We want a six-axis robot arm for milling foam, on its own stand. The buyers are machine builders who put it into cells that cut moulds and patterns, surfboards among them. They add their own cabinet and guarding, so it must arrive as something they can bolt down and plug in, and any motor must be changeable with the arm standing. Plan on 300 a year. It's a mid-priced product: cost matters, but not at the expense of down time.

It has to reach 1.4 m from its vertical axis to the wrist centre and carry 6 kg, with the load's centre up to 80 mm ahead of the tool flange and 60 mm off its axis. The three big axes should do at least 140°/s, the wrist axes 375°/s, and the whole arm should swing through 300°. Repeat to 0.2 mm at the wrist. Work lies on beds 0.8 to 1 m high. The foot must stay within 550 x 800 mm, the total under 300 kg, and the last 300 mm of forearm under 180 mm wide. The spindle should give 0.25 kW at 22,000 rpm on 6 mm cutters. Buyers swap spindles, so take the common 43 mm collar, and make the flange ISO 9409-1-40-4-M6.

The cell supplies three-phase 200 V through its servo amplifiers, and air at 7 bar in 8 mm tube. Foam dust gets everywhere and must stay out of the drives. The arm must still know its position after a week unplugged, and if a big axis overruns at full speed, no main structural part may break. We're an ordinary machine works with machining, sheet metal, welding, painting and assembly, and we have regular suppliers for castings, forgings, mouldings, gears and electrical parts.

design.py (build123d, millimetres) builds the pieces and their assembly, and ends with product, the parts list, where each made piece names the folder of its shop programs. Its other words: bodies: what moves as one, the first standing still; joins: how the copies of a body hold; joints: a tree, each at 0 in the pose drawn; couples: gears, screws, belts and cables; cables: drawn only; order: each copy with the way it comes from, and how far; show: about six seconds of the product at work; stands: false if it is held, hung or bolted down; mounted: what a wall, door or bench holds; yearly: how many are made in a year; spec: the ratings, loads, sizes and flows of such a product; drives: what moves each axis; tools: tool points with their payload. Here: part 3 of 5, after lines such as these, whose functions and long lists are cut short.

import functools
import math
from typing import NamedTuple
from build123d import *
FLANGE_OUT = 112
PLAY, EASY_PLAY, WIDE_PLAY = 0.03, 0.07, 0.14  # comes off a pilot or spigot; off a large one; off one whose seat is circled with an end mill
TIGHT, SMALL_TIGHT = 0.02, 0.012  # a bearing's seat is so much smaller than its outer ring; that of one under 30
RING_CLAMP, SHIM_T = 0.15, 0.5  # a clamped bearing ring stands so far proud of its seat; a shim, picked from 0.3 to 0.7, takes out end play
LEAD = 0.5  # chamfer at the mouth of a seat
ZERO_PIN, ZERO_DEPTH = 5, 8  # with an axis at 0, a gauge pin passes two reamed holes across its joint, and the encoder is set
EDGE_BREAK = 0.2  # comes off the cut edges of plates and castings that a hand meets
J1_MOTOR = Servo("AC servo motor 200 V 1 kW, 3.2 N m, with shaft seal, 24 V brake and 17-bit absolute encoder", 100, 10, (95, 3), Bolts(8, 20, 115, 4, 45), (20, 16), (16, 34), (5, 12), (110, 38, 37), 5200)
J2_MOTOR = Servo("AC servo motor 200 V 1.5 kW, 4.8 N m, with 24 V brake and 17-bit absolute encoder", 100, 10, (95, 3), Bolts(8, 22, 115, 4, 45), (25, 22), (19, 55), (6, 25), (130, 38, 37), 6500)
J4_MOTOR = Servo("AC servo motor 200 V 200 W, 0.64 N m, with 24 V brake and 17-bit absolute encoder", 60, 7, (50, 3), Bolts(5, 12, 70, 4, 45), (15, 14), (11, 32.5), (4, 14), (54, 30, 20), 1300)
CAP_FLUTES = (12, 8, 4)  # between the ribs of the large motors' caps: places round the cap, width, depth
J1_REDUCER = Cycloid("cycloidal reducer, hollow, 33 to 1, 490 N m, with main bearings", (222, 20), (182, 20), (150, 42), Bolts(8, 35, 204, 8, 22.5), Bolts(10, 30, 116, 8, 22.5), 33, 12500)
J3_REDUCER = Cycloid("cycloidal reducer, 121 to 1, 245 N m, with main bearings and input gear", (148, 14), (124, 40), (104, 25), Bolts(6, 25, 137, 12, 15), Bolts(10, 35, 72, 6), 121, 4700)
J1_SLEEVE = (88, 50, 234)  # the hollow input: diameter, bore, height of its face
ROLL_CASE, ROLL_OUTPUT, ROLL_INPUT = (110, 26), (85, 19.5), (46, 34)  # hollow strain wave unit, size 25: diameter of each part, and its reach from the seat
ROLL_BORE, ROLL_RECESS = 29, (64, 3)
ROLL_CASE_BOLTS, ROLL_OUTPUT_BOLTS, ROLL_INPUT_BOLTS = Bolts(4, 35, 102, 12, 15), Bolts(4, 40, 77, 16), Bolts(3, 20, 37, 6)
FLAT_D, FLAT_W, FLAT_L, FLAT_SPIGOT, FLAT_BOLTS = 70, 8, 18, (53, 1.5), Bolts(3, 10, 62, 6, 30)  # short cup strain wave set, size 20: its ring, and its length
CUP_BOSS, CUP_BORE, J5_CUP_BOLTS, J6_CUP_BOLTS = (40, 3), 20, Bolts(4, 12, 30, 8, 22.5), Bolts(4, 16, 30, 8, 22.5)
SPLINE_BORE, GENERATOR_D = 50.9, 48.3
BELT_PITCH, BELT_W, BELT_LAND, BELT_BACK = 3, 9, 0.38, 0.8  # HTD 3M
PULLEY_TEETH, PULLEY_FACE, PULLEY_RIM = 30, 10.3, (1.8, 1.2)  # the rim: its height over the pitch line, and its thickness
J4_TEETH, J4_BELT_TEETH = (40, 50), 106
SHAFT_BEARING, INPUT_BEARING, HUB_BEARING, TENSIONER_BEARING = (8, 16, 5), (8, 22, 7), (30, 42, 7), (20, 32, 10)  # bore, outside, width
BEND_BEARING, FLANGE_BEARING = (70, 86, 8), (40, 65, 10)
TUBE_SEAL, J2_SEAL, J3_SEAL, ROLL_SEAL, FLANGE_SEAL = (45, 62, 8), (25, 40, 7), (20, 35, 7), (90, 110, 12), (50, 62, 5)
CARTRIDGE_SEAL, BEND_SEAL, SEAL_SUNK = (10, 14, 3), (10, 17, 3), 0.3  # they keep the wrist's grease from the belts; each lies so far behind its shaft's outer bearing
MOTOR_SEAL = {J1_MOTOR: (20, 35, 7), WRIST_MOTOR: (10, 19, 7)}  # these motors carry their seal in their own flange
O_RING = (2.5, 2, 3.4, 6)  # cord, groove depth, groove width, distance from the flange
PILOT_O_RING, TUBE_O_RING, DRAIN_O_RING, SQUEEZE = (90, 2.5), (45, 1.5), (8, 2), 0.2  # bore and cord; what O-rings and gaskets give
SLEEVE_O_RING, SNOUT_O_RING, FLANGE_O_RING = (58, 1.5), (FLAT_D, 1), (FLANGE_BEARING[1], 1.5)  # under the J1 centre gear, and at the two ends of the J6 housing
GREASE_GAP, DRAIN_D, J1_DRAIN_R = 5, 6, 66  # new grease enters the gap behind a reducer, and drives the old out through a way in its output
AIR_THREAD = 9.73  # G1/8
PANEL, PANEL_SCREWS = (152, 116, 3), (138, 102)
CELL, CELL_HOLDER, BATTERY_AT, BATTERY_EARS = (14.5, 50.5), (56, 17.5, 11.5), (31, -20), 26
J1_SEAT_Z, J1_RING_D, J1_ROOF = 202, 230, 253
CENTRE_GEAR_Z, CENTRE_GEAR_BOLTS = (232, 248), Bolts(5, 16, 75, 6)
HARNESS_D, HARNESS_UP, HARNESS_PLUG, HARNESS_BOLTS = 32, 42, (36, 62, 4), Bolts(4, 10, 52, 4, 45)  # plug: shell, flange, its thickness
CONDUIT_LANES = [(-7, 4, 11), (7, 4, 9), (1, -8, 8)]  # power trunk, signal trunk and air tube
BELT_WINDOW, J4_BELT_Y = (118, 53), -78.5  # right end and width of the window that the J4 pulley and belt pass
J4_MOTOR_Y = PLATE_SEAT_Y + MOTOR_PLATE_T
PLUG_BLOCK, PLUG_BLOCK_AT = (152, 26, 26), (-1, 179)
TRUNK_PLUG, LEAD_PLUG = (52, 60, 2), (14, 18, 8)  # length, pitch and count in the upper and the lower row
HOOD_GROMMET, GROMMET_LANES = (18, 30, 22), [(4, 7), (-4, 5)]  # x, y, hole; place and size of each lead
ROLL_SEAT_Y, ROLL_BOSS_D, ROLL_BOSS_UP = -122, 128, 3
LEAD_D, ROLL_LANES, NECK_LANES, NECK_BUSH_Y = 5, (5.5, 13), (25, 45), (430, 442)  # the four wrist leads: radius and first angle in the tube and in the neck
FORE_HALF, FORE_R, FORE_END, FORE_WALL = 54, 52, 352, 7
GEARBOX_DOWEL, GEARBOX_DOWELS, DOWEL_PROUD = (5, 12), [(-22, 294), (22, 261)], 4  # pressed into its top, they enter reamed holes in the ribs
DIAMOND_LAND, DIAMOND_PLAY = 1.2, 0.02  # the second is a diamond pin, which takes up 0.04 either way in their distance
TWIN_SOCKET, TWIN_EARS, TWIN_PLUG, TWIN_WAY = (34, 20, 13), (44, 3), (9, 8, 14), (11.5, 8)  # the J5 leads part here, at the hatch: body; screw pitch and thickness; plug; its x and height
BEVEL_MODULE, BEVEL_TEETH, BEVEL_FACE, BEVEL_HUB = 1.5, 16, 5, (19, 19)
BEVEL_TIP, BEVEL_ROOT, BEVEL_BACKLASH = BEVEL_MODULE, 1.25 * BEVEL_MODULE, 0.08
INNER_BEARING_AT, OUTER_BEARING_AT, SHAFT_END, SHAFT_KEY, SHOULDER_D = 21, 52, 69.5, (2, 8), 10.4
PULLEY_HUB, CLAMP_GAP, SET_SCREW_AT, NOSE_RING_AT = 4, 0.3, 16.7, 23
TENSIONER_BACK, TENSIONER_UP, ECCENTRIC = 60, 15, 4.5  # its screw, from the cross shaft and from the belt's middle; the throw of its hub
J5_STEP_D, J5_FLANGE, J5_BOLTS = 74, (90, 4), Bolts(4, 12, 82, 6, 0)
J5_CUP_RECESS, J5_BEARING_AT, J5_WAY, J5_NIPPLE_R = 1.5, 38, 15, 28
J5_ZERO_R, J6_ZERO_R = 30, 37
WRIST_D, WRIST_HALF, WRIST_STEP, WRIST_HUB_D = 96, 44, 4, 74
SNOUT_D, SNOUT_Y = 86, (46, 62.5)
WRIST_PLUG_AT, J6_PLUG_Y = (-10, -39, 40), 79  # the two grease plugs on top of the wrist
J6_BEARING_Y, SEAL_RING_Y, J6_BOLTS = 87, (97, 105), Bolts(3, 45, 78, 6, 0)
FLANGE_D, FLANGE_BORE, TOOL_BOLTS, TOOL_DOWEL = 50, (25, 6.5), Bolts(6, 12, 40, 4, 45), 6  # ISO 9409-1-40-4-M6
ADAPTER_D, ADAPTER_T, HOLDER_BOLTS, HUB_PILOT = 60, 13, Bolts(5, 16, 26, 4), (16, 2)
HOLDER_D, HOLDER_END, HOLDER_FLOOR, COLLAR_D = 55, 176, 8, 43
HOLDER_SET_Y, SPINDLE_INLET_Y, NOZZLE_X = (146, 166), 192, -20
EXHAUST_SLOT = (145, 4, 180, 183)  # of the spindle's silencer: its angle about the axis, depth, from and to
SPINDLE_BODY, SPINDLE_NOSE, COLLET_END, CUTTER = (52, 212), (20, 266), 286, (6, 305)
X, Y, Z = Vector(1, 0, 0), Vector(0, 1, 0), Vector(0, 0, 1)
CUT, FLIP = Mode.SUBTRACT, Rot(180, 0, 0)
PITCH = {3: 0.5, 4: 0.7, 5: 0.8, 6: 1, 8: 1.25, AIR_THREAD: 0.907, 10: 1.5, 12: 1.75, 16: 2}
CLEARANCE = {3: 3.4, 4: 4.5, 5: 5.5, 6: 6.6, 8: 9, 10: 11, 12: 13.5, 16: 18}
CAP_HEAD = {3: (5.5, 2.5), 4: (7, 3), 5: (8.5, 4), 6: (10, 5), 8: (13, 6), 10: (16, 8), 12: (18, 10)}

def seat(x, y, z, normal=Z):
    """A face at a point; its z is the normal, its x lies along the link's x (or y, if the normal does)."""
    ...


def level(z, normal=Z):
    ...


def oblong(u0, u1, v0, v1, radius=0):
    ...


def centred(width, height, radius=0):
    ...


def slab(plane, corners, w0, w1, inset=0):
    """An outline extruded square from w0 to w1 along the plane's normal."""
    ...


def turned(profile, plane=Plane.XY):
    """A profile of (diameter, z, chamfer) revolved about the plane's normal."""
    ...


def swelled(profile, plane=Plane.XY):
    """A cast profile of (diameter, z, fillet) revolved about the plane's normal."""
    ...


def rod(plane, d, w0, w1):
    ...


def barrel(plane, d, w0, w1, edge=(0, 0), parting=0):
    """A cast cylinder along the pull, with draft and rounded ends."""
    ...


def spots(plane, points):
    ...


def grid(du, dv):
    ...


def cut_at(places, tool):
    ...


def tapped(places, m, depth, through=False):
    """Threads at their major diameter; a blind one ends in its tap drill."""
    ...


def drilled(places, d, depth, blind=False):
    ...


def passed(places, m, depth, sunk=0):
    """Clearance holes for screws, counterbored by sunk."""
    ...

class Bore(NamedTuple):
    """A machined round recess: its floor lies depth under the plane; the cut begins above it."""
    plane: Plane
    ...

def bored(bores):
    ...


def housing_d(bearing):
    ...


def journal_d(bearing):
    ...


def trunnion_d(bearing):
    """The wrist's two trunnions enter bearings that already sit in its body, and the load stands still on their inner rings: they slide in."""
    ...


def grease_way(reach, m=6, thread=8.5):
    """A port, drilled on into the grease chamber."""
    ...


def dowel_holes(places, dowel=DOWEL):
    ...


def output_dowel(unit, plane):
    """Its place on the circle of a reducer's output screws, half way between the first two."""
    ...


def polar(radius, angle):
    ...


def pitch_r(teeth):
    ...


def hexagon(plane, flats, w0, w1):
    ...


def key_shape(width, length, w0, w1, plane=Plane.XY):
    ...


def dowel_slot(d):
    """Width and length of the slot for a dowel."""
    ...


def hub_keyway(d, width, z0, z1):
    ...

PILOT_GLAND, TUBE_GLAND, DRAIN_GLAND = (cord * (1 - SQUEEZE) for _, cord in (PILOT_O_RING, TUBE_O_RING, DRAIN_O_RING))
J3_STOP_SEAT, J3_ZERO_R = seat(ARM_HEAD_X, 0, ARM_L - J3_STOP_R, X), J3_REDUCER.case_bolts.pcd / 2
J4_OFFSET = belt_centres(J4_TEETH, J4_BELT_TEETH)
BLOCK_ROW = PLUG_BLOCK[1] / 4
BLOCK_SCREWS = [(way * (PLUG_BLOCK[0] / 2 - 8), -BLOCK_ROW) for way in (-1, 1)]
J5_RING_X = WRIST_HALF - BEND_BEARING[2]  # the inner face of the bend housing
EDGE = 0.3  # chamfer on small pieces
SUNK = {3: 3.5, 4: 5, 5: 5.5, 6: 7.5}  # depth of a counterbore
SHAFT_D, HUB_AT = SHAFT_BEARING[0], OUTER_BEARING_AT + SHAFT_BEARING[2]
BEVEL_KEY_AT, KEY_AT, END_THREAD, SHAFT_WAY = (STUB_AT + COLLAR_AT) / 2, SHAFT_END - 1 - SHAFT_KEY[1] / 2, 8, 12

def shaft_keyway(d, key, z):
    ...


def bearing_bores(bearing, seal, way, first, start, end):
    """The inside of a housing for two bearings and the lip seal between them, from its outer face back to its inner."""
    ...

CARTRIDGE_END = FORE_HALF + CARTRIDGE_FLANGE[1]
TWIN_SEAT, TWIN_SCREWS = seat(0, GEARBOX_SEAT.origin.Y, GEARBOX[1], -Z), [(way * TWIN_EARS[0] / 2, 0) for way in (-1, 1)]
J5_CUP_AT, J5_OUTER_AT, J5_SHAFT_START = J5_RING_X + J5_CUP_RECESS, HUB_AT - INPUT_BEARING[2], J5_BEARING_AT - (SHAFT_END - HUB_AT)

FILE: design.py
J5_HOUSING = [(CUP_BOSS[0], J5_CUP_AT), (CUP_BOSS[0], J5_RING_X, EDGE), (trunnion_d(BEND_BEARING), J5_RING_X, LEAD), (trunnion_d(BEND_BEARING), WRIST_HALF), (J5_STEP_D - EASY_PLAY, WRIST_HALF, EDGE),
              (J5_STEP_D - EASY_PLAY, FORE_HALF), (J5_FLANGE[0], FORE_HALF, EDGE), (J5_FLANGE[0], CARTRIDGE_END, LEAD), *bearing_bores(INPUT_BEARING, BEND_SEAL, J5_WAY, J5_BEARING_AT, J5_CUP_AT, CARTRIDGE_END)]
J5_SHAFT = [(0, J5_SHAFT_START), (SHAFT_D, J5_SHAFT_START, EDGE), (SHAFT_D, J5_BEARING_AT + INPUT_BEARING[2]), (BEND_SEAL[0], J5_BEARING_AT + INPUT_BEARING[2], EDGE), (BEND_SEAL[0], J5_OUTER_AT),
            (SHAFT_D, J5_OUTER_AT), (SHAFT_D, SHAFT_END, EDGE), (0, SHAFT_END)]
J5_KEYS_AT = (J5_SHAFT_START + SHAFT_END - KEY_AT, KEY_AT)
J5_NIPPLE = seat(-J5_NIPPLE_R, 0, CARTRIDGE_END)


def make_bend_housing():
    with BuildPart() as housing:
        add(turned(J5_HOUSING))
        passed(J5_BOLTS.on(level(CARTRIDGE_END)), 4, J5_FLANGE[1])
        tapped(J5_CUP_BOLTS.on(level(J5_CUP_AT, -Z)), 4, 10.5)
        cut_at([J5_NIPPLE.location], grease_way(CARTRIDGE_END - J5_RING_X))
    return housing.part


def make_bend_shaft():
    with BuildPart() as shaft:
        add(turned(J5_SHAFT))
        for z in J5_KEYS_AT:
            shaft_keyway(SHAFT_D, SHAFT_KEY, z)
        tapped([level(SHAFT_END).location, level(J5_SHAFT_START, -Z).location], 3, END_THREAD)
    return shaft.part


# ---------------------------------------------------------------- J6 and the tool; z runs from the wrist centre to the cutter
PLATE_Z, FLANGE_FLOOR, ADAPTER_END = SNOUT_Y[1] + FLAT_L, FLANGE_OUT - FLANGE_BORE[1], FLANGE_OUT + ADAPTER_T
J6_HOUSING_END, FLANGE_BACK = SEAL_RING_Y[0] - RING_CLAMP, J6_BEARING_Y + RING_CLAMP  # the seal ring clamps the outer ring of the bearing, the output plate its inner
SNOUT_GLAND, FLANGE_GLAND = (cord * (1 - SQUEEZE) for _, cord in (SNOUT_O_RING, FLANGE_O_RING))
SNOUT_RECESS, FLANGE_RECESS = (72.8, SNOUT_Y[1] + SNOUT_GLAND), (69, SEAL_RING_Y[0] - FLANGE_GLAND)  # for the O-rings round the reducer's ring and the bearing: diameter and floor
J6_HOUSING = [(FLAT_D, SNOUT_RECESS[1], EDGE_BREAK), SNOUT_RECESS, (SNOUT_RECESS[0], SNOUT_Y[1]), (SNOUT_D, SNOUT_Y[1], LEAD), (SNOUT_D, J6_HOUSING_END, LEAD),
              (FLANGE_RECESS[0], J6_HOUSING_END), FLANGE_RECESS, (housing_d(FLANGE_BEARING), FLANGE_RECESS[1], EDGE), (housing_d(FLANGE_BEARING), J6_BEARING_Y),
              (FLANGE_BEARING[1] - 7, J6_BEARING_Y), (FLANGE_BEARING[1] - 7, J6_BEARING_Y - 2), (FLAT_D, J6_BEARING_Y - 2)]
SEAL_RING = [(FLANGE_SEAL[1] - 6, SEAL_RING_Y[0]), (SNOUT_D, SEAL_RING_Y[0], LEAD), (SNOUT_D, SEAL_RING_Y[1], EDGE), (FLANGE_SEAL[1], SEAL_RING_Y[1], LEAD),
             (FLANGE_SEAL[1], SEAL_RING_Y[1] - FLANGE_SEAL[2]), (FLANGE_SEAL[1] - 6, SEAL_RING_Y[1] - FLANGE_SEAL[2])]
OUTPUT_PLATE = [(CLEARANCE[DRAIN_D], PLATE_Z - 2), (CUP_BORE - PLAY, PLATE_Z - 2, EDGE), (CUP_BORE - PLAY, PLATE_Z), (FLANGE_D - 2, PLATE_Z, EDGE), (FLANGE_D - 2, J6_BEARING_Y, EDGE),
                (HUB_PILOT[0] - PLAY, J6_BEARING_Y), (HUB_PILOT[0] - PLAY, J6_BEARING_Y + HUB_PILOT[1], EDGE), (CLEARANCE[DRAIN_D], J6_BEARING_Y + HUB_PILOT[1])]
TOOL_FLANGE = [(0, J6_BEARING_Y + HUB_PILOT[1] + 1), (HUB_PILOT[0], J6_BEARING_Y + HUB_PILOT[1] + 1), (HUB_PILOT[0], FLANGE_BACK, EDGE), (journal_d(FLANGE_BEARING), FLANGE_BACK, LEAD), (journal_d(FLANGE_BEARING), SEAL_RING_Y[0]),
               (FLANGE_D, SEAL_RING_Y[0], EDGE), (FLANGE_D, FLANGE_OUT, LEAD), (FLANGE_BORE[0], FLANGE_OUT, LEAD), (FLANGE_BORE[0], FLANGE_FLOOR), (0, FLANGE_FLOOR)]
ADAPTER = [(HUB_PILOT[0], FLANGE_OUT - 4, EDGE), (FLANGE_BORE[0] - PLAY, FLANGE_OUT - 4, LEAD), (FLANGE_BORE[0] - PLAY, FLANGE_OUT), (ADAPTER_D, FLANGE_OUT, LEAD), (ADAPTER_D, ADAPTER_END, 1), (HUB_PILOT[0], ADAPTER_END, LEAD)]
HOLDER = [(10, ADAPTER_END - HUB_PILOT[1]), (HUB_PILOT[0] - PLAY, ADAPTER_END - HUB_PILOT[1], EDGE), (HUB_PILOT[0] - PLAY, ADAPTER_END), (HOLDER_D, ADAPTER_END, LEAD), (HOLDER_D, HOLDER_END, 1),
          (COLLAR_D, HOLDER_END, 1), (COLLAR_D, ADAPTER_END + HOLDER_FLOOR), (10, ADAPTER_END + HOLDER_FLOOR)]
HOLDER_SET_SEATS = [seat(0, HOLDER_D / 2, z, Y) for z in HOLDER_SET_Y]
J6_OUTLET = seat(0, SNOUT_D / 2 - 1.5, J6_PLUG_Y, Y)  # grease enters by the middle of the flange, passes the reducer, and leaves here
J6_OUTLET_BORES = [Bore(J6_OUTLET, 11, 0, 2)]
TOOL_DOWEL_DEPTH = TOOL_DOWEL + 0.5
ADAPTER_SLOT_FLOOR = seat(TOOL_BOLTS.pcd / 2, 0, FLANGE_OUT + TOOL_DOWEL_DEPTH, -Z)


def make_flange_housing():
    with BuildPart() as housing:
        add(turned(J6_HOUSING))
        passed(J6_BOLTS.on(level(J6_HOUSING_END)), 3, J6_HOUSING_END - SNOUT_Y[1])
        bored(J6_OUTLET_BORES)
        tapped([J6_OUTLET.location], 6, 8, through=True)
    return housing.part


def make_seal_ring():
    with BuildPart() as ring:
        add(turned(SEAL_RING))
        passed(J6_BOLTS.on(level(SEAL_RING_Y[1])), 3, SEAL_RING_Y[1] - SEAL_RING_Y[0], SUNK[3])
        drilled([seat(0, J6_ZERO_R, SEAL_RING_Y[1]).location], ZERO_PIN, ZERO_PIN, blind=True)  # the gauge pin passes a plate on the tool's dowel
    return ring.part


def make_output_plate():
    with BuildPart() as plate:
        add(turned(OUTPUT_PLATE))
        passed(J6_CUP_BOLTS.on(level(J6_BEARING_Y)), 4, J6_BEARING_Y - PLATE_Z)
    return plate.part


def make_tool_flange():
    """ISO 9409-1-40-4-M6."""
    with BuildPart() as flange:
        add(turned(TOOL_FLANGE))
        tapped(TOOL_BOLTS.on(level(FLANGE_OUT)), 6, 8)
        drilled([seat(TOOL_BOLTS.pcd / 2, 0, FLANGE_OUT).location], TOOL_DOWEL, TOOL_DOWEL_DEPTH, blind=True)
        tapped(J6_CUP_BOLTS.on(level(FLANGE_BACK, -Z)), 4, 7.5)
        tapped([level(FLANGE_FLOOR).location], 6, FLANGE_FLOOR - J6_BEARING_Y, through=True)
    return flange.part


def make_adapter_plate():
    with BuildPart() as adapter:
        add(turned(ADAPTER))
        passed(TOOL_BOLTS.on(level(ADAPTER_END)), 6, ADAPTER_T, SUNK[6])
        add(key_shape(*dowel_slot(TOOL_DOWEL), 0, TOOL_DOWEL_DEPTH, ADAPTER_SLOT_FLOOR), mode=CUT)
        tapped(HOLDER_BOLTS.on(level(ADAPTER_END)), 5, 9.2)
    return adapter.part


def make_spindle_holder():
    with BuildPart() as holder:
        add(turned(HOLDER))
        passed(HOLDER_BOLTS.on(level(ADAPTER_END + HOLDER_FLOOR)), 5, HOLDER_FLOOR)
        tapped([plane.location for plane in HOLDER_SET_SEATS], 6, (HOLDER_D - COLLAR_D) / 2 + 1, through=True)
    return holder.part


# ================================================================ bought parts
# ---------------------------------------------------------------- fasteners
BUTTON_HEAD = {3: (5.7, 1.65, 2), 4: (7.6, 2.2, 2.5), 5: (9.5, 2.75, 3), 6: (10.5, 3.3, 4), 8: (14, 4.4, 5)}
WASHER = {5: (5.3, 10, 1), 8: (8.4, 16, 1.6), 10: (10.5, 20, 2), 12: (13, 24, 2.5), 16: (17, 30, 3)}  # ISO 7089
COPPER_RING = (6.2, 10, 1)  # DIN 7603


@functools.cache
def make_screw(standard, m, length):
    shank = [(0, -length), (m, -length, min(0.6, PITCH[m] / 2)), (m, 0)]
    with BuildPart() as screw:
        if standard == "ISO4762":
            head, flats = CAP_HEAD[m]
            add(turned([*shank, (head, 0), (head, m, m / 10), (0, m)]))
            add(hexagon(Plane.XY, flats, 0.45 * m, m), mode=CUT)
        elif standard == "ISO7380":
            head, height, flats = BUTTON_HEAD[m]
            add(turned([*shank, (head, 0), (head, 0.15 * height), (0.85 * head, 0.6 * height), (0.5 * head, height), (0, height)]))
            add(hexagon(Plane.XY, flats, 0.35 * height, height), mode=CUT)
        elif standard == "ISO4017":
            add([turned([*shank, (0, 0)]), hexagon(Plane.XY, 1.5 * m, 0, 0.625 * m)])
        else:
            add(turned([*shank, (0, 0)]))
            add(hexagon(Plane.XY, m / 2, -0.4 * length, 0), mode=CUT)
    return screw.part


@functools.cache
def make_ring(bore, outside, width, edge=0):
    """A washer, shim, sleeve or clinch standoff."""
    with BuildPart() as ring:
        add(turned([(bore, 0, edge), (outside, 0, edge), (outside, width, edge), (bore, width, edge)]))
    return ring.part


def make_nut(m, flats, height, collar=0):
    with BuildPart() as nut:
        add([hexagon(Plane.XY, flats, 0, height), rod(Plane.XY, flats - 0.5, 0, height + collar)])
        add(rod(Plane.XY, m, 0, height + collar), mode=CUT)
    return nut.part


@functools.cache
def make_dowel(d, length):
    with BuildPart() as dowel:
        add(turned([(0, 0), (d, 0, d / 10), (d, length, d / 10), (0, length)]))
    return dowel.part


def make_diamond_pin():
    """Its head, from z = 0, is relieved to two lands on the y axis; its round shank is a press fit."""
    (d, length), head = GEARBOX_DOWEL, DOWEL_PROUD + LEAD
    land, waist = DIAMOND_LAND / 2, 0.4 * d
    with BuildPart() as pin:
        add(turned([(0, 0), (d - DIAMOND_PLAY, 0, d / 10), (d - DIAMOND_PLAY, head), (d + SMALL_TIGHT, head), (d + SMALL_TIGHT, length, d / 10), (0, length)]))
        cut_at([Rot(0, 0, 0), Rot(0, 0, 180)], slab(Plane.XY, [(land, -d / 2), (d, -d / 2), (d, d / 2), (land, d / 2), (waist, 0)], 0, head))
    return pin.part


@functools.cache
def make_key(width, length):
    with BuildPart() as key:
        add(key_shape(width, length, 0, width))
    return key.part


# ---------------------------------------------------------------- bearings and seals
def race(size, clear=0):
    """Side, flank and crest of the row of balls or rollers, which is drawn as a ridge on the inner ring."""
    bore, outside, width = size
    pitch, ball = (bore + outside) / 2, (outside - bore) / 4
    side = pitch + (0.6 if clear else -0.6) * ball
    return [(side, 0), (side, (width - ball) / 2 - clear), (pitch + 0.6 * ball + 2 * clear, (width - ball) / 2 - clear), (pitch + 1.2 * ball + 2 * clear, width / 2),
            (pitch + 0.6 * ball + 2 * clear, (width + ball) / 2 + clear), (side, (width + ball) / 2 + clear), (side, width)]


@functools.cache
def make_inner_ring(size):
    with BuildPart() as ring:
        add(turned([(size[0], 0, EDGE), *race(size), (size[0], size[2], EDGE)]))
    return ring.part


@functools.cache
def make_outer_ring(size):
    with BuildPart() as ring:
        add(turned([(size[1], 0, EDGE), (size[1], size[2], EDGE), *race(size, 0.04)[::-1]]))
    return ring.part


@functools.cache
def make_lip_seal(size):
    """The air side lies on z = 0; the lip is drawn as it sits on its shaft."""
    shaft, outside, width = size
    section = [(0.93, 0), (1, 0.1), (1, 0.9), (0.93, 1), (0.74, 1), (0.74, 0.28), (0.32, 0.28), (0.38, 0.85), (0.24, 0.95), (0, 0.72), (0.2, 0.28), (0.22, 0)]
    with BuildPart() as seal:
        add(turned([(shaft + a * (outside - shaft), b * width) for a, b in section]))
    return seal.part


def case_o_ring(unit):
    return unit.body[0] - 2 * O_RING[1], O_RING[0]


def make_o_ring(bore, cord):
    with BuildPart() as ring:
        Torus((bore + cord) / 2, cord / 2)
    return ring.part


# ---------------------------------------------------------------- servo motors
def servo_section(servo):
    """The frame, with its corners relieved for the flange's screws."""
    half = servo.frame / 2
    flat = (servo.bolts.pcd / 2 - CAP_HEAD[servo.bolts.m][0] / 2 - 1) * math.sqrt(2) - half
    return [(half, -flat), (half, flat), (flat, half), (-flat, half), (-half, flat), (-half, -flat), (-flat, -half), (flat, -half)]


def servo_plug(servo, encoder):
    """The middle of the power and brake plug, or of the encoder's, on the +x side."""
    stator, brake, cap = servo.lengths
    return Vector(0.6 * servo.frame, (0.14 if encoder else -0.14) * servo.frame, -stator - brake - cap / 2 if encoder else 0.15 * servo.frame - stator + 2)


def plug_body(servo, encoder):
    size, at = servo.frame, servo_plug(servo, encoder)
    return slab(seat(0, at.Y, at.Z, X), centred(0.24 * size, 0.3 * size, 0.04 * size), 0.36 * size, 0.7 * size)


def rotor_profile(servo, clear=0):
    """Seal land, magnet core, brake disc and encoder disc; with clear, the room that they turn in."""
    stator, brake, cap = servo.lengths
    land, core, disc, end = servo.land[0], 0.5 * servo.frame, 0.7 * servo.frame, -stator - brake - cap / 2
    steps = [(land, -servo.flange - 6), (core, -servo.flange - 6), (core, 8 - stator), (land, 8 - stator), (land, -stator - 6), (disc, -stator - 6), (disc, -stator - 10), (land, -stator - 10), (land, end + 2), (core, end + 2), (core, end)]
    return [(d + 2 * clear, z + clear * (1 if k // 2 % 2 == 0 else -1)) for k, (d, z) in enumerate(steps)] + [(0, end - clear)]


def rotor_room(servo):
    return turned([(0, servo.land[1]), (servo.land[0] + 0.1, servo.land[1]), *rotor_profile(servo, 0.05)])


@functools.cache
def make_stator(servo):
    with BuildPart() as stator:
        add(slab(Plane.XY, centred(servo.frame, servo.frame, servo.frame / 10), -servo.flange, 0))
        add([slab(Plane.XY, servo_section(servo), -servo.lengths[0], -servo.flange), plug_body(servo, False)])
        add(turned([(0, 0), (servo.pilot[0] - PLAY, 0), (servo.pilot[0] - PLAY, servo.pilot[1], EDGE), (0, servo.pilot[1])]))
        add(rotor_room(servo), mode=CUT)
        passed(servo.bolts.on(Plane.XY), servo.bolts.m, servo.flange)
        if servo in MOTOR_SEAL:
            drilled([level(servo.pilot[1]).location], *MOTOR_SEAL[servo][1:])
    return stator.part


@functools.cache
def make_brake(servo):
    with BuildPart() as brake:
        add(slab(Plane.XY, servo_section(servo), -sum(servo.lengths[:2]), -servo.lengths[0], 0.5))
        add(rotor_room(servo), mode=CUT)
    return brake.part


@functools.cache
def make_encoder(servo):
    back, d, (count, width, depth) = level(-sum(servo.lengths[:2]), -Z), 0.88 * servo.frame, CAP_FLUTES
    with BuildPart() as encoder:
        add(barrel(back, d, 0, servo.lengths[2], (0, servo.frame / 12)))
        if servo.frame == J2_MOTOR.frame:
            cut_at([Rot(0, 0, 360 * k / count) for k in range(2, count - 1)], slab(back, oblong(d / 2 - depth, d, -width / 2, width / 2, 2), width, servo.lengths[2]))
        add(plug_body(servo, True))
        add(rotor_room(servo), mode=CUT)
    return encoder.part


END_SCREW = {J1_MOTOR: 6, J4_MOTOR: 4}  # shafts with a tapped end; that of J4 has the thread of DIN 332-2


def motor_key_z(servo):
    return (servo.land[1] + servo.shaft[1]) / 2


@functools.cache
def make_rotor(servo):
    (d, end), m = servo.shaft, END_SCREW.get(servo)
    with BuildPart() as rotor:
        add(turned([(0, end), (d - PLAY / 3, end, LEAD), (d - PLAY / 3, servo.land[1]), servo.land, *rotor_profile(servo)]))
        shaft_keyway(d, servo.key, motor_key_z(servo))
        if m:
            drilled([level(end).location], m, 2.5 * m)
    return rotor.part


# ---------------------------------------------------------------- cycloidal reducers; pins, discs and cranks are left undrawn
def carrier_profile(unit, clear=0):
    """The outside of the output carrier, with its two main bearings as ridges."""
    d, front, back = unit.output[0] - WIDE_PLAY + 2 * clear, unit.output[1] - 14, 8 - unit.body[1]
    ridge = lambda z: [(d, z - 4), (d + 8, z), (d, z + 4)]
    return [(d, -unit.body[1]), *ridge(back), *ridge(front)]


def input_profile(unit, clear=0):
    """The outside of the input, with the collar that locates it."""
    d, back = (J1_SLEEVE[1] + 12 if unit is J1_REDUCER else unit.output[0] / 4) + 2 * clear, -unit.body[1]
    return [(d, back), (d, back + 8), (d + 6, back + 11), (d, back + 14), (d, unit.output[1] - 20 + 10 * clear)]


def make_reducer_case(unit):
    (flange, thick), (body, depth), collar = unit.flange, unit.body, unit.output[1] - 6
    cord, deep, wide, at = O_RING
    groove = [(body - WIDE_PLAY, -at - wide / 2), (body - 2 * deep, -at - wide / 2), (body - 2 * deep, wide / 2 - at), (body - WIDE_PLAY, wide / 2 - at)]
    with BuildPart() as case:
        add(turned([(body - WIDE_PLAY, -depth, 1), *groove, (body - WIDE_PLAY, 0), (flange, 0, LEAD), (flange, thick, LEAD), (body, thick), (body, collar, 1),
                    (unit.output[0] - WIDE_PLAY + 0.1, collar), *carrier_profile(unit, 0.05)[::-1]]))
        passed(unit.case_bolts.on(level(thick)), unit.case_bolts.m, thick)
        if unit is J3_REDUCER:
            passed([seat(0, -J3_ZERO_R, thick).location], unit.case_bolts.m, thick)  # the gauge pin passes here
    return case.part


def reducer_thread(unit):
    return 1.8 * unit.output_bolts.m


def reducer_drain(unit):
    return seat(-J1_DRAIN_R * (unit is J1_REDUCER), 0, unit.output[1]).location


def make_reducer_output(unit):
    bore, room = J1_SLEEVE[1] * (unit is J1_REDUCER), input_profile(unit, 0.05)
    with BuildPart() as output:
        add(turned([*carrier_profile(unit), (unit.output[0] - WIDE_PLAY, unit.output[1], LEAD), (bore, unit.output[1]), (bore, room[-1][1]), *room[::-1]]))
        drilled(unit.output_bolts.on(level(unit.output[1])), unit.output_bolts.m, reducer_thread(unit))
        dowel_holes([output_dowel(unit, level(unit.output[1]))])
        drilled([reducer_drain(unit)], DRAIN_D, unit.output[1] + unit.body[1])
        drilled([reducer_drain(unit)], DRAIN_O_RING[0] + 2 * DRAIN_O_RING[1] + 0.4, DRAIN_GLAND)
    return output.part


SLEEVE_FACE = level(J1_SEAT_Z - J1_SLEEVE[2], -Z)


def make_reducer_sleeve():
    (outside, bore, _), face, profile = J1_SLEEVE, SLEEVE_FACE.origin.Z, input_profile(J1_REDUCER)
    with BuildPart() as sleeve:
        add(turned([(bore, face), (outside - PLAY, face, LEAD), (outside - PLAY, profile[0][1] - 1), (profile[0][0], profile[0][1] - 1), *profile[1:], (bore, profile[-1][1])]))
        drilled(CENTRE_GEAR_BOLTS.on(SLEEVE_FACE), CENTRE_GEAR_BOLTS.m, 9.5)
    return sleeve.part


def make_reducer_input(unit, servo):
    profile = input_profile(unit)
    with BuildPart() as gear:
        add(turned([(servo.shaft[0], profile[0][1], LEAD), *profile, (servo.shaft[0], profile[-1][1])]))
        hub_keyway(servo.shaft[0], servo.key[0], profile[0][1], profile[-1][1])
    return gear.part


# ---------------------------------------------------------------- hollow strain wave unit of J4; its case seats on z = 0 and its input looks up
ROLL_SLEEVE_D, ROLL_BEARING_AT, ROLL_WALL = 38, 10, 6
ROLL_OUTPUT_FACE, ROLL_INPUT_FACE, ROLL_THREADS = level(-ROLL_OUTPUT[1], -Z), level(ROLL_INPUT[1]), (9, 6)


def ridged(d, z0, z1, clear=0):
    """A journal with its bearing drawn as a ridge."""
    d += 2 * clear
    return [(d, z0), (d, ROLL_BEARING_AT - 4), (d + 8, ROLL_BEARING_AT), (d, ROLL_BEARING_AT + 4), (d, z1)]


def make_roll_case():
    (d, length), hole = ROLL_CASE, ROLL_SLEEVE_D + 0.1
    with BuildPart() as case:
        add(turned([(d - PLAY, 0, LEAD), (d - PLAY, length, LEAD), (hole, length), (hole, length - ROLL_WALL), *ridged(ROLL_OUTPUT[0], 0, length - ROLL_WALL, 0.05)[::-1]]))
        passed(ROLL_CASE_BOLTS.on(level(length)), ROLL_CASE_BOLTS.m, length)
    return case.part


def make_roll_output():
    (d, reach), (recess, deep), back = ROLL_OUTPUT, ROLL_RECESS, ROLL_CASE[1] - ROLL_WALL - 0.5
    with BuildPart() as output:
        add(turned([*ridged(d, -reach, back), *ridged(ROLL_SLEEVE_D, deep - reach, back, 0.05)[::-1], (recess, deep - reach), (recess, -reach, LEAD)]))
        drilled(ROLL_OUTPUT_BOLTS.on(ROLL_OUTPUT_FACE), ROLL_OUTPUT_BOLTS.m, ROLL_THREADS[0])
    return output.part


def make_roll_input():
    (hub, reach), start, neck = ROLL_INPUT, ROLL_RECESS[1] - ROLL_OUTPUT[1] + 1, ROLL_CASE[1] + 0.5
    with BuildPart() as sleeve:
        add(turned([(ROLL_BORE, start), *ridged(ROLL_SLEEVE_D, start, neck), (hub - PLAY, neck), (hub - PLAY, reach, LEAD), (ROLL_BORE, reach, LEAD)]))
        drilled(ROLL_INPUT_BOLTS.on(ROLL_INPUT_FACE), ROLL_INPUT_BOLTS.m, ROLL_THREADS[1])
    return sleeve.part


# ---------------------------------------------------------------- strain wave sets of J5 and J6; the ring seats on z = 0, and the fine teeth are drawn smooth
FLEX_D = (GENERATOR_D + 0.3, SPLINE_BORE - 0.3)
CUP_FLOOR = FLAT_L - CUP_BOSS[1]
HUB_L = SHAFT_END + CLAMP_GAP - HUB_AT  # from a bearing to the washer of the end screw


def make_spline_ring(piloted):
    """The ring of J6 has a spigot under it."""
    spigot, deep = FLAT_SPIGOT
    under = [(SPLINE_BORE, -deep), (spigot - PLAY, -deep, EDGE), (spigot - PLAY, 0)] if piloted else [(SPLINE_BORE, 0)]
    with BuildPart() as ring:
        add(turned([*under, (FLAT_D - PLAY, 0, EDGE), (FLAT_D - PLAY, FLAT_W, EDGE), (SPLINE_BORE, FLAT_W, EDGE)]))
        passed(FLAT_BOLTS.on(level(FLAT_W)), FLAT_BOLTS.m, FLAT_W, SUNK[3])
    return ring.part


def make_spline_cup(bolts):
    (inside, outside), boss, skin = FLEX_D, CUP_BOSS[0] - PLAY, 0.7
    with BuildPart() as cup:
        add(turned([(inside, 1), (outside, 1, EDGE), (outside, FLAT_W), (inside + 2 * skin, FLAT_W + 1), (inside + 2 * skin, CUP_FLOOR + skin, 1.4), (boss, CUP_FLOOR + skin), (boss, FLAT_L, EDGE),
                    (CUP_BORE, FLAT_L, EDGE), (CUP_BORE, CUP_FLOOR), (inside, CUP_FLOOR, 1)]))
        passed(bolts.on(level(FLAT_L)), bolts.m, CUP_BOSS[1])
    return cup.part


def nose_slot(z0, z1):
    """The keyway runs out through the thin nose of a hub, so that no sliver stands over it."""
    add(slab(Plane.XY, oblong(0, SHOULDER_D, -SHAFT_KEY[0] / 2, SHAFT_KEY[0] / 2), z0, z1), mode=CUT)


def make_wave_generator(bearing):
    """Its hub is made to order, and reaches the shaft's bearing at z = bearing."""
    way, near, far = (1, 1, FLAT_W) if bearing < 0 else (-1, FLAT_W, 1)
    neck, floor = bearing + 2.5 * way, bearing + HUB_L * way
    with BuildPart() as generator:
        add(turned([(SHAFT_D, bearing), (SHOULDER_D, bearing), (SHOULDER_D, neck), (14, neck), (14, near), (GENERATOR_D, near, LEAD), (GENERATOR_D, far, LEAD), (20, far), (20, floor), (SHAFT_D, floor)]))
        hub_keyway(SHAFT_D, SHAFT_KEY[0], *sorted((bearing, floor)))
        nose_slot(*sorted((bearing, neck)))
    return generator.part


# ---------------------------------------------------------------- mitre gears; z runs from the cone's apex
BEVEL_CONE = BEVEL_MODULE * BEVEL_TEETH / math.sqrt(2)
BEVEL_FRONT = (BEVEL_CONE - BEVEL_FACE) / math.sqrt(2)


def back_cone(height):
    """Radius and z on the back cone, so far above the pitch line."""
    return (BEVEL_CONE + height) / math.sqrt(2), (BEVEL_CONE - height) / math.sqrt(2)


def bevel_flank():
    """One flank of the gap on +x at the back cone, from root to tip: the involute of the equivalent spur gear."""
    angle, involute = math.radians(20), lambda a: math.tan(a) - a
    points = []
    for height in (-BEVEL_ROOT, -1, -0.3, 0.3, 0.9, BEVEL_TIP + 0.1):
        rolled = involute(math.acos(min(BEVEL_CONE * math.cos(angle) / (BEVEL_CONE + height), 1))) - involute(angle)
        half = math.sqrt(2) * ((math.pi * BEVEL_MODULE / 2 + BEVEL_BACKLASH) / (2 * BEVEL_CONE) + rolled)
        r, z = back_cone(height)
        points.append(Vector(r * math.cos(half), r * math.sin(half), z))
    return points


def bevel_gaps():
    """Cuts the gaps, the first on +x; every line of a flank runs to the apex."""
    flank = [p / p.Z for p in bevel_flank()]
    flank.append(flank[-1] + X)
    section = [Vector(p.X, -p.Y, 1) for p in flank[::-1]] + flank
    gap = Solid.make_loft([Wire.make_polygon([p * z for p in section]) for z in (BEVEL_FRONT - 1, back_cone(-BEVEL_ROOT)[1] + 0.3)], ruled=True)
    cut_at([Rot(0, 0, 360 * k / BEVEL_TEETH) for k in range(BEVEL_TEETH)], gap)


SET_SCREW_SEAT = seat(0, BEVEL_HUB[0] / 2, SET_SCREW_AT, Y)


@functools.cache
def make_mitre_gear():
    (tip, tip_z), (hub, end) = back_cone(BEVEL_TIP), BEVEL_HUB
    with BuildPart() as gear:
        add(turned([(SHAFT_D, BEVEL_FRONT, EDGE), (2 * tip * BEVEL_FRONT / tip_z, BEVEL_FRONT), (2 * tip, tip_z), (hub, tip + tip_z - hub / 2), (hub, end, EDGE), (SHAFT_D, end, EDGE)]))
        bevel_gaps()
        hub_keyway(SHAFT_D, SHAFT_KEY[0], BEVEL_FRONT, end)
        drilled([SET_SCREW_SEAT.location], 3, hub / 2 - 1)
    return gear.part


# ---------------------------------------------------------------- belts; the hubs of their pulleys are turned to order
PULLEY_R, PULLEY_L = pitch_r(PULLEY_TEETH), PULLEY_FACE + 2 * PULLEY_RIM[1]


def pulley(teeth, start, before, after, rims=2):
    """A rim at z = start, the teeth, then a second rim or a lead-in; and the profile of the hub before and after."""
    tip, rim, thick = pitch_r(teeth) - BELT_LAND, 2 * round(pitch_r(teeth) + PULLEY_RIM[0]), PULLEY_RIM[1]
    low, high = start + thick, start + PULLEY_L - (rims - 1) * thick
    far_side = [(2 * tip, high), (rim, high), (rim, high + thick)] if rims == 2 else [(2 * tip, high, LEAD)]
    add(turned([*before, (rim, start), (rim, low), (2 * tip, low), *far_side, *after]))
    cut_at([Rot(0, 0, 360 * k / teeth) for k in range(teeth)], slab(Plane.XY, [(tip - 1.28, -0.7), (tip + 0.3, -1.25), (tip + 0.3, 1.25), (tip - 1.28, 0.7)], low, high))

@functools.cache
def make_pulley():
    """It bears on the bearing at z = 0."""
    nose = 2
    with BuildPart() as wheel:
        pulley(PULLEY_TEETH, PULLEY_HUB, [(SHAFT_D, 0, 0.2), (SHOULDER_D, 0), (SHOULDER_D, nose), (14, nose), (14, PULLEY_HUB)], [(14, PULLEY_HUB + PULLEY_L), (14, HUB_L), (SHAFT_D, HUB_L)])
        hub_keyway(SHAFT_D, SHAFT_KEY[0], 0, HUB_L)
        nose_slot(0, nose)
    return wheel.part


MOTOR_PULLEY_AT, ROLL_PULLEY_AT = J4_MOTOR_Y - J4_BELT_Y - PULLEY_L / 2, J4_BELT_Y - ROLL_SEAT_Y - PULLEY_L / 2  # the first rim, from the motor's flange and from the reducer's seat


# The two J4 pulleys have one rim each, on opposite sides: the belt slides through the window onto the roll pulley, and the motor's pulley then slides into the belt.
def make_motor_pulley():
    bore, hub, start, end = J4_MOTOR.shaft[0], 22, J4_MOTOR.land[1], MOTOR_PULLEY_AT + PULLEY_L
    with BuildPart() as wheel:
        pulley(J4_TEETH[0], MOTOR_PULLEY_AT, [(bore, start, EDGE), (hub, start, LEAD), (hub, MOTOR_PULLEY_AT)], [(bore, end, EDGE)], rims=1)
        hub_keyway(bore, J4_MOTOR.key[0], start, end)
    return wheel.part


def make_roll_pulley():
    (hub, face), end = ROLL_INPUT, ROLL_PULLEY_AT + PULLEY_L
    with BuildPart() as wheel:
        pulley(J4_TEETH[1], ROLL_PULLEY_AT, [(ROLL_BORE, face), (hub, face), (hub, face - 2, EDGE), (hub + 4, face - 2), (hub + 4, ROLL_PULLEY_AT)], [(ROLL_BORE, end, LEAD)], rims=1)
        passed(ROLL_INPUT_BOLTS.on(level(end)), ROLL_INPUT_BOLTS.m, end - face)
    return wheel.part


def belt_length(centres):
    """One tooth more than goes round the pulleys; the tensioner takes it up."""
    return 2 * centres + BELT_PITCH * (PULLEY_TEETH + 1)


def wrist_wheels(centres, turn):
    """Two pulleys, at x = centres and at the origin, and the tensioner, whose hub stands at turn."""
    hub = Vector(centres - TENSIONER_BACK, TENSIONER_UP) + polar(ECCENTRIC, turn)
    return [(Vector(centres, 0), PULLEY_R), (Vector(0, 0), PULLEY_R), (hub, -TENSIONER_BEARING[1] / 2 - BELT_BACK)]


def belt_runs(wheels):
    """The pitch line round (centre, radius) wheels, clockwise from the lower run, as (start, heading, length, curvature)."""
    heading = lambda a, b: math.atan2(b[0].Y - a[0].Y, b[0].X - a[0].X) - math.asin((a[1] - b[1]) / (b[0] - a[0]).length)
    runs = []
    for k in range(len(wheels)):
        before, here, after = (wheels[(k + i) % len(wheels)] for i in range(3))
        come, go = heading(before, here), heading(here, after)
        start, end = (centre + Y.rotate(Axis.Z, math.degrees(come)) * radius for centre, radius in (before, here))
        runs += [(start, come, (end - start).length, 0), (end, come, (math.copysign(1, here[1]) * (come - go)) % math.tau * abs(here[1]), -1 / here[1])]
    return runs


@functools.cache
def tensioner_turn(centres):
    """The setting at which the belt is taut."""
    taut, slack = -90, 90
    while slack - taut > 1e-6:
        turn = (taut + slack) / 2
        taut, slack = (turn, slack) if sum(run[2] for run in belt_runs(wrist_wheels(centres, turn))) > belt_length(centres) else (taut, turn)
    return taut


def make_wrist_belt(centres):
    return make_belt(wrist_wheels(centres, tensioner_turn(centres)))


def make_roll_belt():
    return make_belt([(Vector(x, 0), pitch_r(teeth)) for x, teeth in zip((J4_OFFSET, 0), J4_TEETH)])


def make_belt(wheels):
    """One tooth lies in the middle of the bend round the pulley at the origin."""
    runs = belt_runs(wheels)
    length, first = sum(run[2] for run in runs), runs[0][2] + runs[1][2] / 2

    def on_run(run, s, out):
        start, heading, _, bend = run
        left = lambda angle: Vector(-math.sin(angle), math.cos(angle))
        line = start + (left(heading) - left(heading + bend * s)) / bend if bend else start + left(heading - math.pi / 2) * s
        return line + left(heading + bend * s) * out

    def along(s, depth):
        for run in runs:
            if s <= run[2]:
                return tuple(on_run(run, s, -BELT_LAND - depth))[:2]
            s -= run[2]

    tooth = [(-1.05, -0.02), (-0.55, 1.15), (0.55, 1.15), (1.05, -0.02)]
    inside = [along((first + k * BELT_PITCH + u) % length, depth) for k in range(round(length / BELT_PITCH)) for u, depth in tooth]
    back = [[on_run(run, t * run[2], BELT_BACK) for t in (0, 0.5, 1)] for run in runs]
    with BuildPart() as belt:
        edges = [Edge.make_three_point_arc(*points) if run[3] else Edge.make_line(*points[::2]) for run, points in zip(runs, back)]
        add(Solid.extrude(Pos(0, 0, -BELT_W / 2) * Face(Wire(edges)), Z * BELT_W))
        add(slab(Plane.XY, inside[::-1], -BELT_W, BELT_W), mode=CUT)
    return belt.part


# ---------------------------------------------------------------- fittings
def make_stop_sleeve(stop):
    """It is stretched over its pin."""
    return make_ring(stop.d - 0.6, *stop.sleeve, 1)


GREASE_NIPPLE_D = 6  # thread, major diameter
GREASE_NIPPLE_DEEP = 5.5  # length of the thread
GREASE_NIPPLE_AF = 7  # hexagon, across flats
GREASE_NIPPLE_BODY = 3  # height of the hexagon
GREASE_NIPPLE_ANGLE = 0  # the head's lean from the thread's axis
GREASE_NIPPLE_Z = 3  # height at which the head's axis leaves the thread's
GREASE_NIPPLE_OUT = 0  # along the head's axis to its foot
GREASE_NIPPLE_HEAD = 6.5  # diameter of the head's bead, which the coupler grips


def make_grease_nipple_nipple():
    lean = math.radians(GREASE_NIPPLE_ANGLE)
    along = (math.sin(lean), 0, math.cos(lean))
    with BuildPart() as nipple:
        Cylinder(GREASE_NIPPLE_D / 2, GREASE_NIPPLE_DEEP, align=(Align.CENTER, Align.CENTER, Align.MAX))
        chamfer(nipple.edges().group_by(Axis.Z)[0], 0.6)
        with BuildSketch():
            RegularPolygon(GREASE_NIPPLE_AF / 2, 6, major_radius=False, rotation=30)  # a flat faces +x
        extrude(amount=GREASE_NIPPLE_BODY)
        with BuildSketch(Plane(origin=(0, 0, GREASE_NIPPLE_Z), x_dir=(along[2], 0, -along[0]), z_dir=(0, -1, 0))):  # half the head
            f = GREASE_NIPPLE_OUT
            Polygon((0, 0), (3, 0), (3, f), (2.45, f + 1.4), (2.45, f + 2.8), (GREASE_NIPPLE_HEAD / 2, f + 3.8), (GREASE_NIPPLE_HEAD / 2, f + 4.9), (1.6, f + 7.5), (0, f + 7.5), align=None)
        revolve(axis=Axis((0, 0, GREASE_NIPPLE_Z), along))
        with Locations(Plane(origin=(0, 0, GREASE_NIPPLE_Z), x_dir=(along[2], 0, -along[0]), z_dir=along).offset(GREASE_NIPPLE_OUT + 7.5)):
            Cylinder(1, 1, mode=Mode.SUBTRACT)
            with Locations((0, 0, -0.9)):
                Sphere(0.9)  # the ball that closes it
        with Locations((0, 0, -GREASE_NIPPLE_DEEP)):
            Cylinder(1.25, GREASE_NIPPLE_DEEP + GREASE_NIPPLE_Z, align=(Align.CENTER, Align.CENTER, Align.MIN), mode=Mode.SUBTRACT)
    return nipple.part


@functools.cache
def make_port_plug():
    with BuildPart() as plug:
        add(turned([(0, -8), (AIR_THREAD, -8, LEAD), (AIR_THREAD, 0), (14, 0), (14, 3, LEAD), (0, 3)]))
        add(hexagon(Plane.XY, 5, -2, 3), mode=CUT)
    return plug.part


FITTING_H, FITTING_THREAD, FITTING_BARB, BARB_D = 21, 6, 17, 7


@functools.cache
def make_air_fitting(barb):
    """A push-in socket for 8 mm tube; where it passes a wall it has a barb behind its thread."""
    tail = [(0, -FITTING_BARB), (BARB_D, -FITTING_BARB, 0.3), (BARB_D, -FITTING_THREAD)] if barb else [(0, -FITTING_THREAD)]
    with BuildPart() as fitting:
        add([turned([*tail, (AIR_THREAD, -FITTING_THREAD, LEAD), (AIR_THREAD, 0), (13.8, 0), (13.8, FITTING_H - 2.5, LEAD), (12, FITTING_H - 2.5), (12, FITTING_H), (0, FITTING_H)]), hexagon(Plane.XY, 14, 0, 5)])
        add([rod(Plane.XY, 5.5 if barb else 6, -FITTING_BARB, 3), rod(Plane.XY, 8.2, 3, FITTING_H)], mode=CUT)
    return fitting.part


def make_tube_clip():
    """An ear clip on the barb; the wall of the tube under it is drawn as part of it."""
    start, end = 1 - FITTING_BARB, 7 - FITTING_BARB
    with BuildPart() as clip:
        add([rod(Plane.XY, BARB_D + 3, start, end), slab(Plane.XY, oblong(0, BARB_D, -2, 2, 1), start, end)])
        add(rod(Plane.XY, BARB_D, start, end), mode=CUT)
    return clip.part


RING_TERMINAL_HOLE = 5.3  # hole in the ring
RING_TERMINAL_B = 9.5  # ring's outer diameter
RING_TERMINAL_T = 0.8  # ring thickness
RING_TERMINAL_F = 7.3  # from the stud's axis to the sleeve
RING_TERMINAL_H = 10.5  # sleeve length
RING_TERMINAL_BARREL = 4.0  # barrel's outer diameter; its bore is BARREL - 2 T
RING_TERMINAL_BARRELL = 4.8  # barrel length
RING_TERMINAL_SLEEVE = 4.9  # sleeve diameter before crimping


def make_ring_terminal_terminal():
    with BuildPart() as terminal:
        with BuildSketch():
            Circle(RING_TERMINAL_B / 2)
            with Locations((RING_TERMINAL_F / 2 - 0.1, 0)):
                Rectangle(RING_TERMINAL_F - 0.2, 0.85 * RING_TERMINAL_BARREL)  # the neck, which runs into the barrel
            Circle(RING_TERMINAL_HOLE / 2, mode=Mode.SUBTRACT)
        extrude(amount=RING_TERMINAL_T)
        with BuildSketch(Plane.YZ.offset(RING_TERMINAL_F - 0.8)):
            with Locations((0, RING_TERMINAL_BARREL / 2)):
                Circle(RING_TERMINAL_BARREL / 2)
                Circle(RING_TERMINAL_BARREL / 2 - RING_TERMINAL_T, mode=Mode.SUBTRACT)
        extrude(amount=RING_TERMINAL_BARRELL)
    return terminal.part


def make_ring_terminal_sleeve():
    with BuildPart() as sleeve:
        with BuildSketch(Plane.YZ.offset(RING_TERMINAL_F)):
            with Locations((0, RING_TERMINAL_BARREL / 2)):
                Circle(RING_TERMINAL_SLEEVE / 2)
                Circle(RING_TERMINAL_BARREL / 2 + 0.03, mode=Mode.SUBTRACT)
        extrude(amount=RING_TERMINAL_H)
        fillet(sleeve.edges().filter_by(GeomType.CIRCLE).group_by(Axis.X)[-1].sort_by(SortBy.RADIUS)[-1], 0.2)
    return sleeve.part


SOCKET_T, SOCKET_BACK = 3, 30
POLES = [Vector(0, 0), *[Vector(ring, 0).rotate(Axis.Z, 60 * k / ring) for ring in (1, 2, 3) for k in range(6 * ring)]]


def make_socket(shell, flange, pitch):
    """Behind the plate it ends in a clamp that grips its leads."""
    with BuildPart() as socket:
        add([slab(Plane.XY, centred(flange, flange, 4), 0, SOCKET_T), turned([(0, -SOCKET_BACK), (shell - 1, -SOCKET_BACK, 1), (shell - 1, 0), (shell, 0), (shell, 22, 1), (shell - 4, 22), (shell - 4, 8), (0, 8)])])
        add(slab(Plane.XY, oblong(-1.5, 1.5, shell / 2 - 3, shell / 2 - 1.5), 8, 20))  # the key
        add([rod(seat(*pole * shell / 9), shell / 28, 8, 17) for pole in POLES])
        passed(spots(level(SOCKET_T), grid(pitch, pitch)), 3, SOCKET_T)
    return socket.part


BUSH_LIP, BUSH_DEPTH, SHORT_BUSH = 3, 16, 12


def make_bush(hole, depth, lanes, lip=0, squeeze=1):
    """It is squeezed into a hole, where it grips the leads and keeps the dust out."""
    d = hole + squeeze
    head = [(d, 0), (hole + 2 * lip, 0), (hole + 2 * lip, BUSH_LIP, 1), (0, BUSH_LIP)] if lip else [(d, 0, 1), (0, 0)]
    with BuildPart() as bush:
        add(turned([(0, -depth), (d, -depth, 1), *head]))
        add([rod(seat(x, y, 0), size + 0.1, -depth, BUSH_LIP) for x, y, size in lanes], mode=CUT)
    return bush.part


def four_lanes(radius, first):
    return [(*tuple(polar(radius, first + 90 * k))[:2], LEAD_D) for k in range(4)]


P_CLIP_D, P_CLIP_W, P_CLIP_T, P_CLIP_HOLE, P_CLIP_HOLE_AT, P_CLIP_END = 8, 10, 1.2, 4.4, 12, 17
P_CLIP_AXIS = Vector(-P_CLIP_HOLE_AT, 0, P_CLIP_D / 2 + P_CLIP_T)


@functools.cache
def make_p_clip():
    """It is drawn closed, with its screw at the origin."""
    loop = seat(*P_CLIP_AXIS, Y)
    with BuildPart() as clip:
        add([rod(loop, P_CLIP_D + 2 * P_CLIP_T, -P_CLIP_W / 2, P_CLIP_W / 2), slab(Plane.XY, oblong(-P_CLIP_HOLE_AT, P_CLIP_END - P_CLIP_HOLE_AT, -P_CLIP_W / 2, P_CLIP_W / 2), 0, 2 * P_CLIP_T)])
        add([rod(loop, P_CLIP_D + 0.1, -P_CLIP_W, P_CLIP_W), rod(Plane.XY, P_CLIP_HOLE, 0, 2 * P_CLIP_T)], mode=CUT)
    return clip.part


CONDUIT_REACH = (-10, 26)


@functools.cache
def make_conduit_fitting():
    (shell, flange, thick), (back, front) = HARNESS_PLUG, CONDUIT_REACH
    with BuildPart() as fitting:
        add(turned([(HARNESS_D, back), (shell, back, 0.5), (shell, 0), (flange, 0, LEAD), (flange, thick, LEAD), (HARNESS_D + 8, thick), (HARNESS_D + 8, front, 2), (HARNESS_D + 0.5, front),
                    (HARNESS_D + 0.5, thick), (0, thick), (0, 0), (HARNESS_D, 0)]))
        add([rod(seat(u, v, 0), d + 0.4, 0, thick) for u, v, d in CONDUIT_LANES], mode=CUT)
        passed(HARNESS_BOLTS.on(level(thick)), HARNESS_BOLTS.m, thick)
    return fitting.part


EAR_T = 4
TRUNK_WAYS, LEAD_WAYS = ([(pitch * (k - (count - 1) / 2), way * BLOCK_ROW) for k in range(count)] for (_, pitch, count), way in ((TRUNK_PLUG, -1), (LEAD_PLUG, 1)))


def make_plug_block():
    """Two rows of sockets, drawn with their plugs in them."""
    length, width, height = PLUG_BLOCK
    with BuildPart() as block:
        add(slab(Plane.XY, centred(length, width, 5), 0, EAR_T))
        for (size, pitch, count), ways in ((TRUNK_PLUG, TRUNK_WAYS), (LEAD_PLUG, LEAD_WAYS)):
            add(slab(seat(0, ways[0][1], 0), centred(pitch * count, 2 * BLOCK_ROW), EAR_T, height - 10))
            add([slab(seat(u, v, 0), centred(size, 2 * BLOCK_ROW - 2, 1), height - 10, height) for u, v in ways])
        passed(spots(level(EAR_T), BLOCK_SCREWS), 4, EAR_T)
    return block.part


def make_twin_socket():
    """Two keyed sockets side by side, drawn with their plugs in them."""
    (width, length, height), (pitch, ear), (x, up) = TWIN_SOCKET, TWIN_EARS, TWIN_WAY
    with BuildPart() as socket:
        add([slab(Plane.XY, centred(pitch + 8, 8, 3), 0, ear), slab(Plane.XY, centred(width, length, 1), 0, height)])
        add([slab(seat(way * x, length / 2, up, Y), centred(*TWIN_PLUG[:2], 1), 0, TWIN_PLUG[2]) for way in (-1, 1)])
        passed(spots(level(ear), TWIN_SCREWS), 3, ear)
    return socket.part


CELL_UP = 2 + CELL[0] / 2


def make_cell_holder():
    """Its walls reach past the cell's middle, and spring apart to take it."""
    length, width, height = CELL_HOLDER
    with BuildPart() as holder:
        add([slab(Plane.XY, centred(10, BATTERY_EARS + 9, 4), 0, PANEL[2]), slab(Plane.XY, centred(length, width, 2), 0, height)])
        add(rod(seat(0, 0, CELL_UP, X), CELL[0], -CELL[1] / 2, CELL[1] / 2), mode=CUT)
        passed(spots(level(PANEL[2]), [(0, way * BATTERY_EARS / 2) for way in (-1, 1)]), 3, PANEL[2])
    return holder.part


def make_cell():
    d, length = CELL
    with BuildPart() as cell:
        add(turned([(0, 0), (d, 0, EDGE), (d, length - 1.2, EDGE), (5, length - 1.2), (5, length), (0, length)]))
    return cell.part


def make_grommet():
    hole = HOOD_GROMMET[2]
    with BuildPart() as grommet:
        add(turned([(0, -8), (hole, -8), (hole + 2, -5.6), (hole, -5.6), (hole, 0), (hole + 6, 0), (hole + 6, 2, 0.8), (0, 2)]))
        add([rod(seat(x, 0, 0), d + 0.4, -8, 2) for x, d in GROMMET_LANES], mode=CUT)
    return grommet.part


# ---------------------------------------------------------------- air spindle; z runs from the wrist centre
SPINDLE_BACK = ADAPTER_END + HOLDER_FLOOR + HOLDER_BOLTS.m + 2
SPINDLE_PORT = seat(0, 1.5 - SPINDLE_BODY[0] / 2, SPINDLE_INLET_Y, -Y)
NOZZLE_SEAT = seat(NOZZLE_X, 0, SPINDLE_BODY[1])


def spindle_core(clear=0):
    return [(0, SPINDLE_BACK + 12 - clear), (15 + 2 * clear, SPINDLE_BACK + 12 - clear), (15 + 2 * clear, SPINDLE_BODY[1] + clear), (12 + 2 * clear, SPINDLE_BODY[1] + clear), (12 + 2 * clear, SPINDLE_NOSE[1] + 1)]


def make_spindle_body():
    (body, shoulder), (nose, end) = SPINDLE_BODY, SPINDLE_NOSE
    with BuildPart() as spindle:
        add(turned([(0, SPINDLE_BACK), (COLLAR_D - PLAY, SPINDLE_BACK, 1), (COLLAR_D - PLAY, HOLDER_END), (body, HOLDER_END, 1), (body, shoulder, 2), (31, shoulder), (29, shoulder + 18), (nose + 3, shoulder + 26), (nose, end, 1), (0, end)]))
        add(turned([*spindle_core(0.05), (0, end + 1)]), mode=CUT)
        cut_at([Rot(0, 0, EXHAUST_SLOT[0])], slab(Plane.XY, oblong(body / 2 - EXHAUST_SLOT[1], body, -body, body), *EXHAUST_SLOT[2:]))
        bored([Bore(SPINDLE_PORT, 18, 0, 3), Bore(SPINDLE_PORT, AIR_THREAD, 8), Bore(SPINDLE_PORT, 7, 14), Bore(NOZZLE_SEAT, 5, 7)])
    return spindle.part


CUTTER_GRIP, COLLET_THREAD = 16, (14, 0.75)
COLLET_SEAT = [(7.5, COLLET_END - 18), (11.5, COLLET_END - 4)]  # ER11


def make_spindle_rotor():
    start = SPINDLE_NOSE[1] + 1
    with BuildPart() as rotor:
        add(turned([*spindle_core(), (COLLET_THREAD[0], start), (COLLET_THREAD[0], COLLET_SEAT[1][1], EDGE), *COLLET_SEAT[::-1], (COLLET_SEAT[0][0], start), (0, start)]))
    return rotor.part


def make_collet():
    """The nut draws it into the taper, which shuts its slits on the cutter's shank."""
    bore, (_, back) = CUTTER[0], COLLET_SEAT[0]
    with BuildPart() as collet:
        add(turned([(bore, back), *COLLET_SEAT, (11.5, COLLET_END - 2), (9, COLLET_END), (bore, COLLET_END)]))
        cut_at([Rot(0, 0, 60 * k) for k in range(3)], slab(Plane.XY, centred(14, 0.4), back + 3, COLLET_END))
    return collet.part


NUT_START = SPINDLE_NOSE[1] + 5


def make_collet_nut():
    with BuildPart() as nut:
        add([turned([(0, NUT_START), (17, NUT_START), (17, COLLET_END - 3), (13, COLLET_END), (0, COLLET_END)]), hexagon(Plane.XY, 17, NUT_START, NUT_START + 6)])
        add(turned([(0, NUT_START), (COLLET_THREAD[0], NUT_START), (COLLET_THREAD[0], COLLET_END - 3.8), (11.6, COLLET_END - 3.8), (11.5, COLLET_END - 2), (9, COLLET_END), (0, COLLET_END)]), mode=CUT)
    return nut.part


def make_cutter():
    d, tip = CUTTER
    with BuildPart() as cutter:
        add(swelled([(0, COLLET_END - CUTTER_GRIP), (d, COLLET_END - CUTTER_GRIP), (d, tip, d / 2 - 0.2), (0, tip)]))
        cut_at([Rot(0, 0, 0), Rot(0, 0, 180)], slab(Plane.XY, [(0.6, 0), (d, -0.6), (d, d), (0.6, d)], COLLET_END + 3, tip + 1))  # two flutes with raked edges
    return cutter.part


def make_nozzle():
    with BuildPart() as nozzle:
        add([turned([(0, -5), (5, -5, EDGE), (5, 0), (7, 0), (7, 10), (4, 22), (0, 22)]), hexagon(Plane.XY, 7, 0, 4)])
        add(rod(Plane.XY, 2, -5, 22), mode=CUT)
    return nozzle.part


COUPLING_L = 26
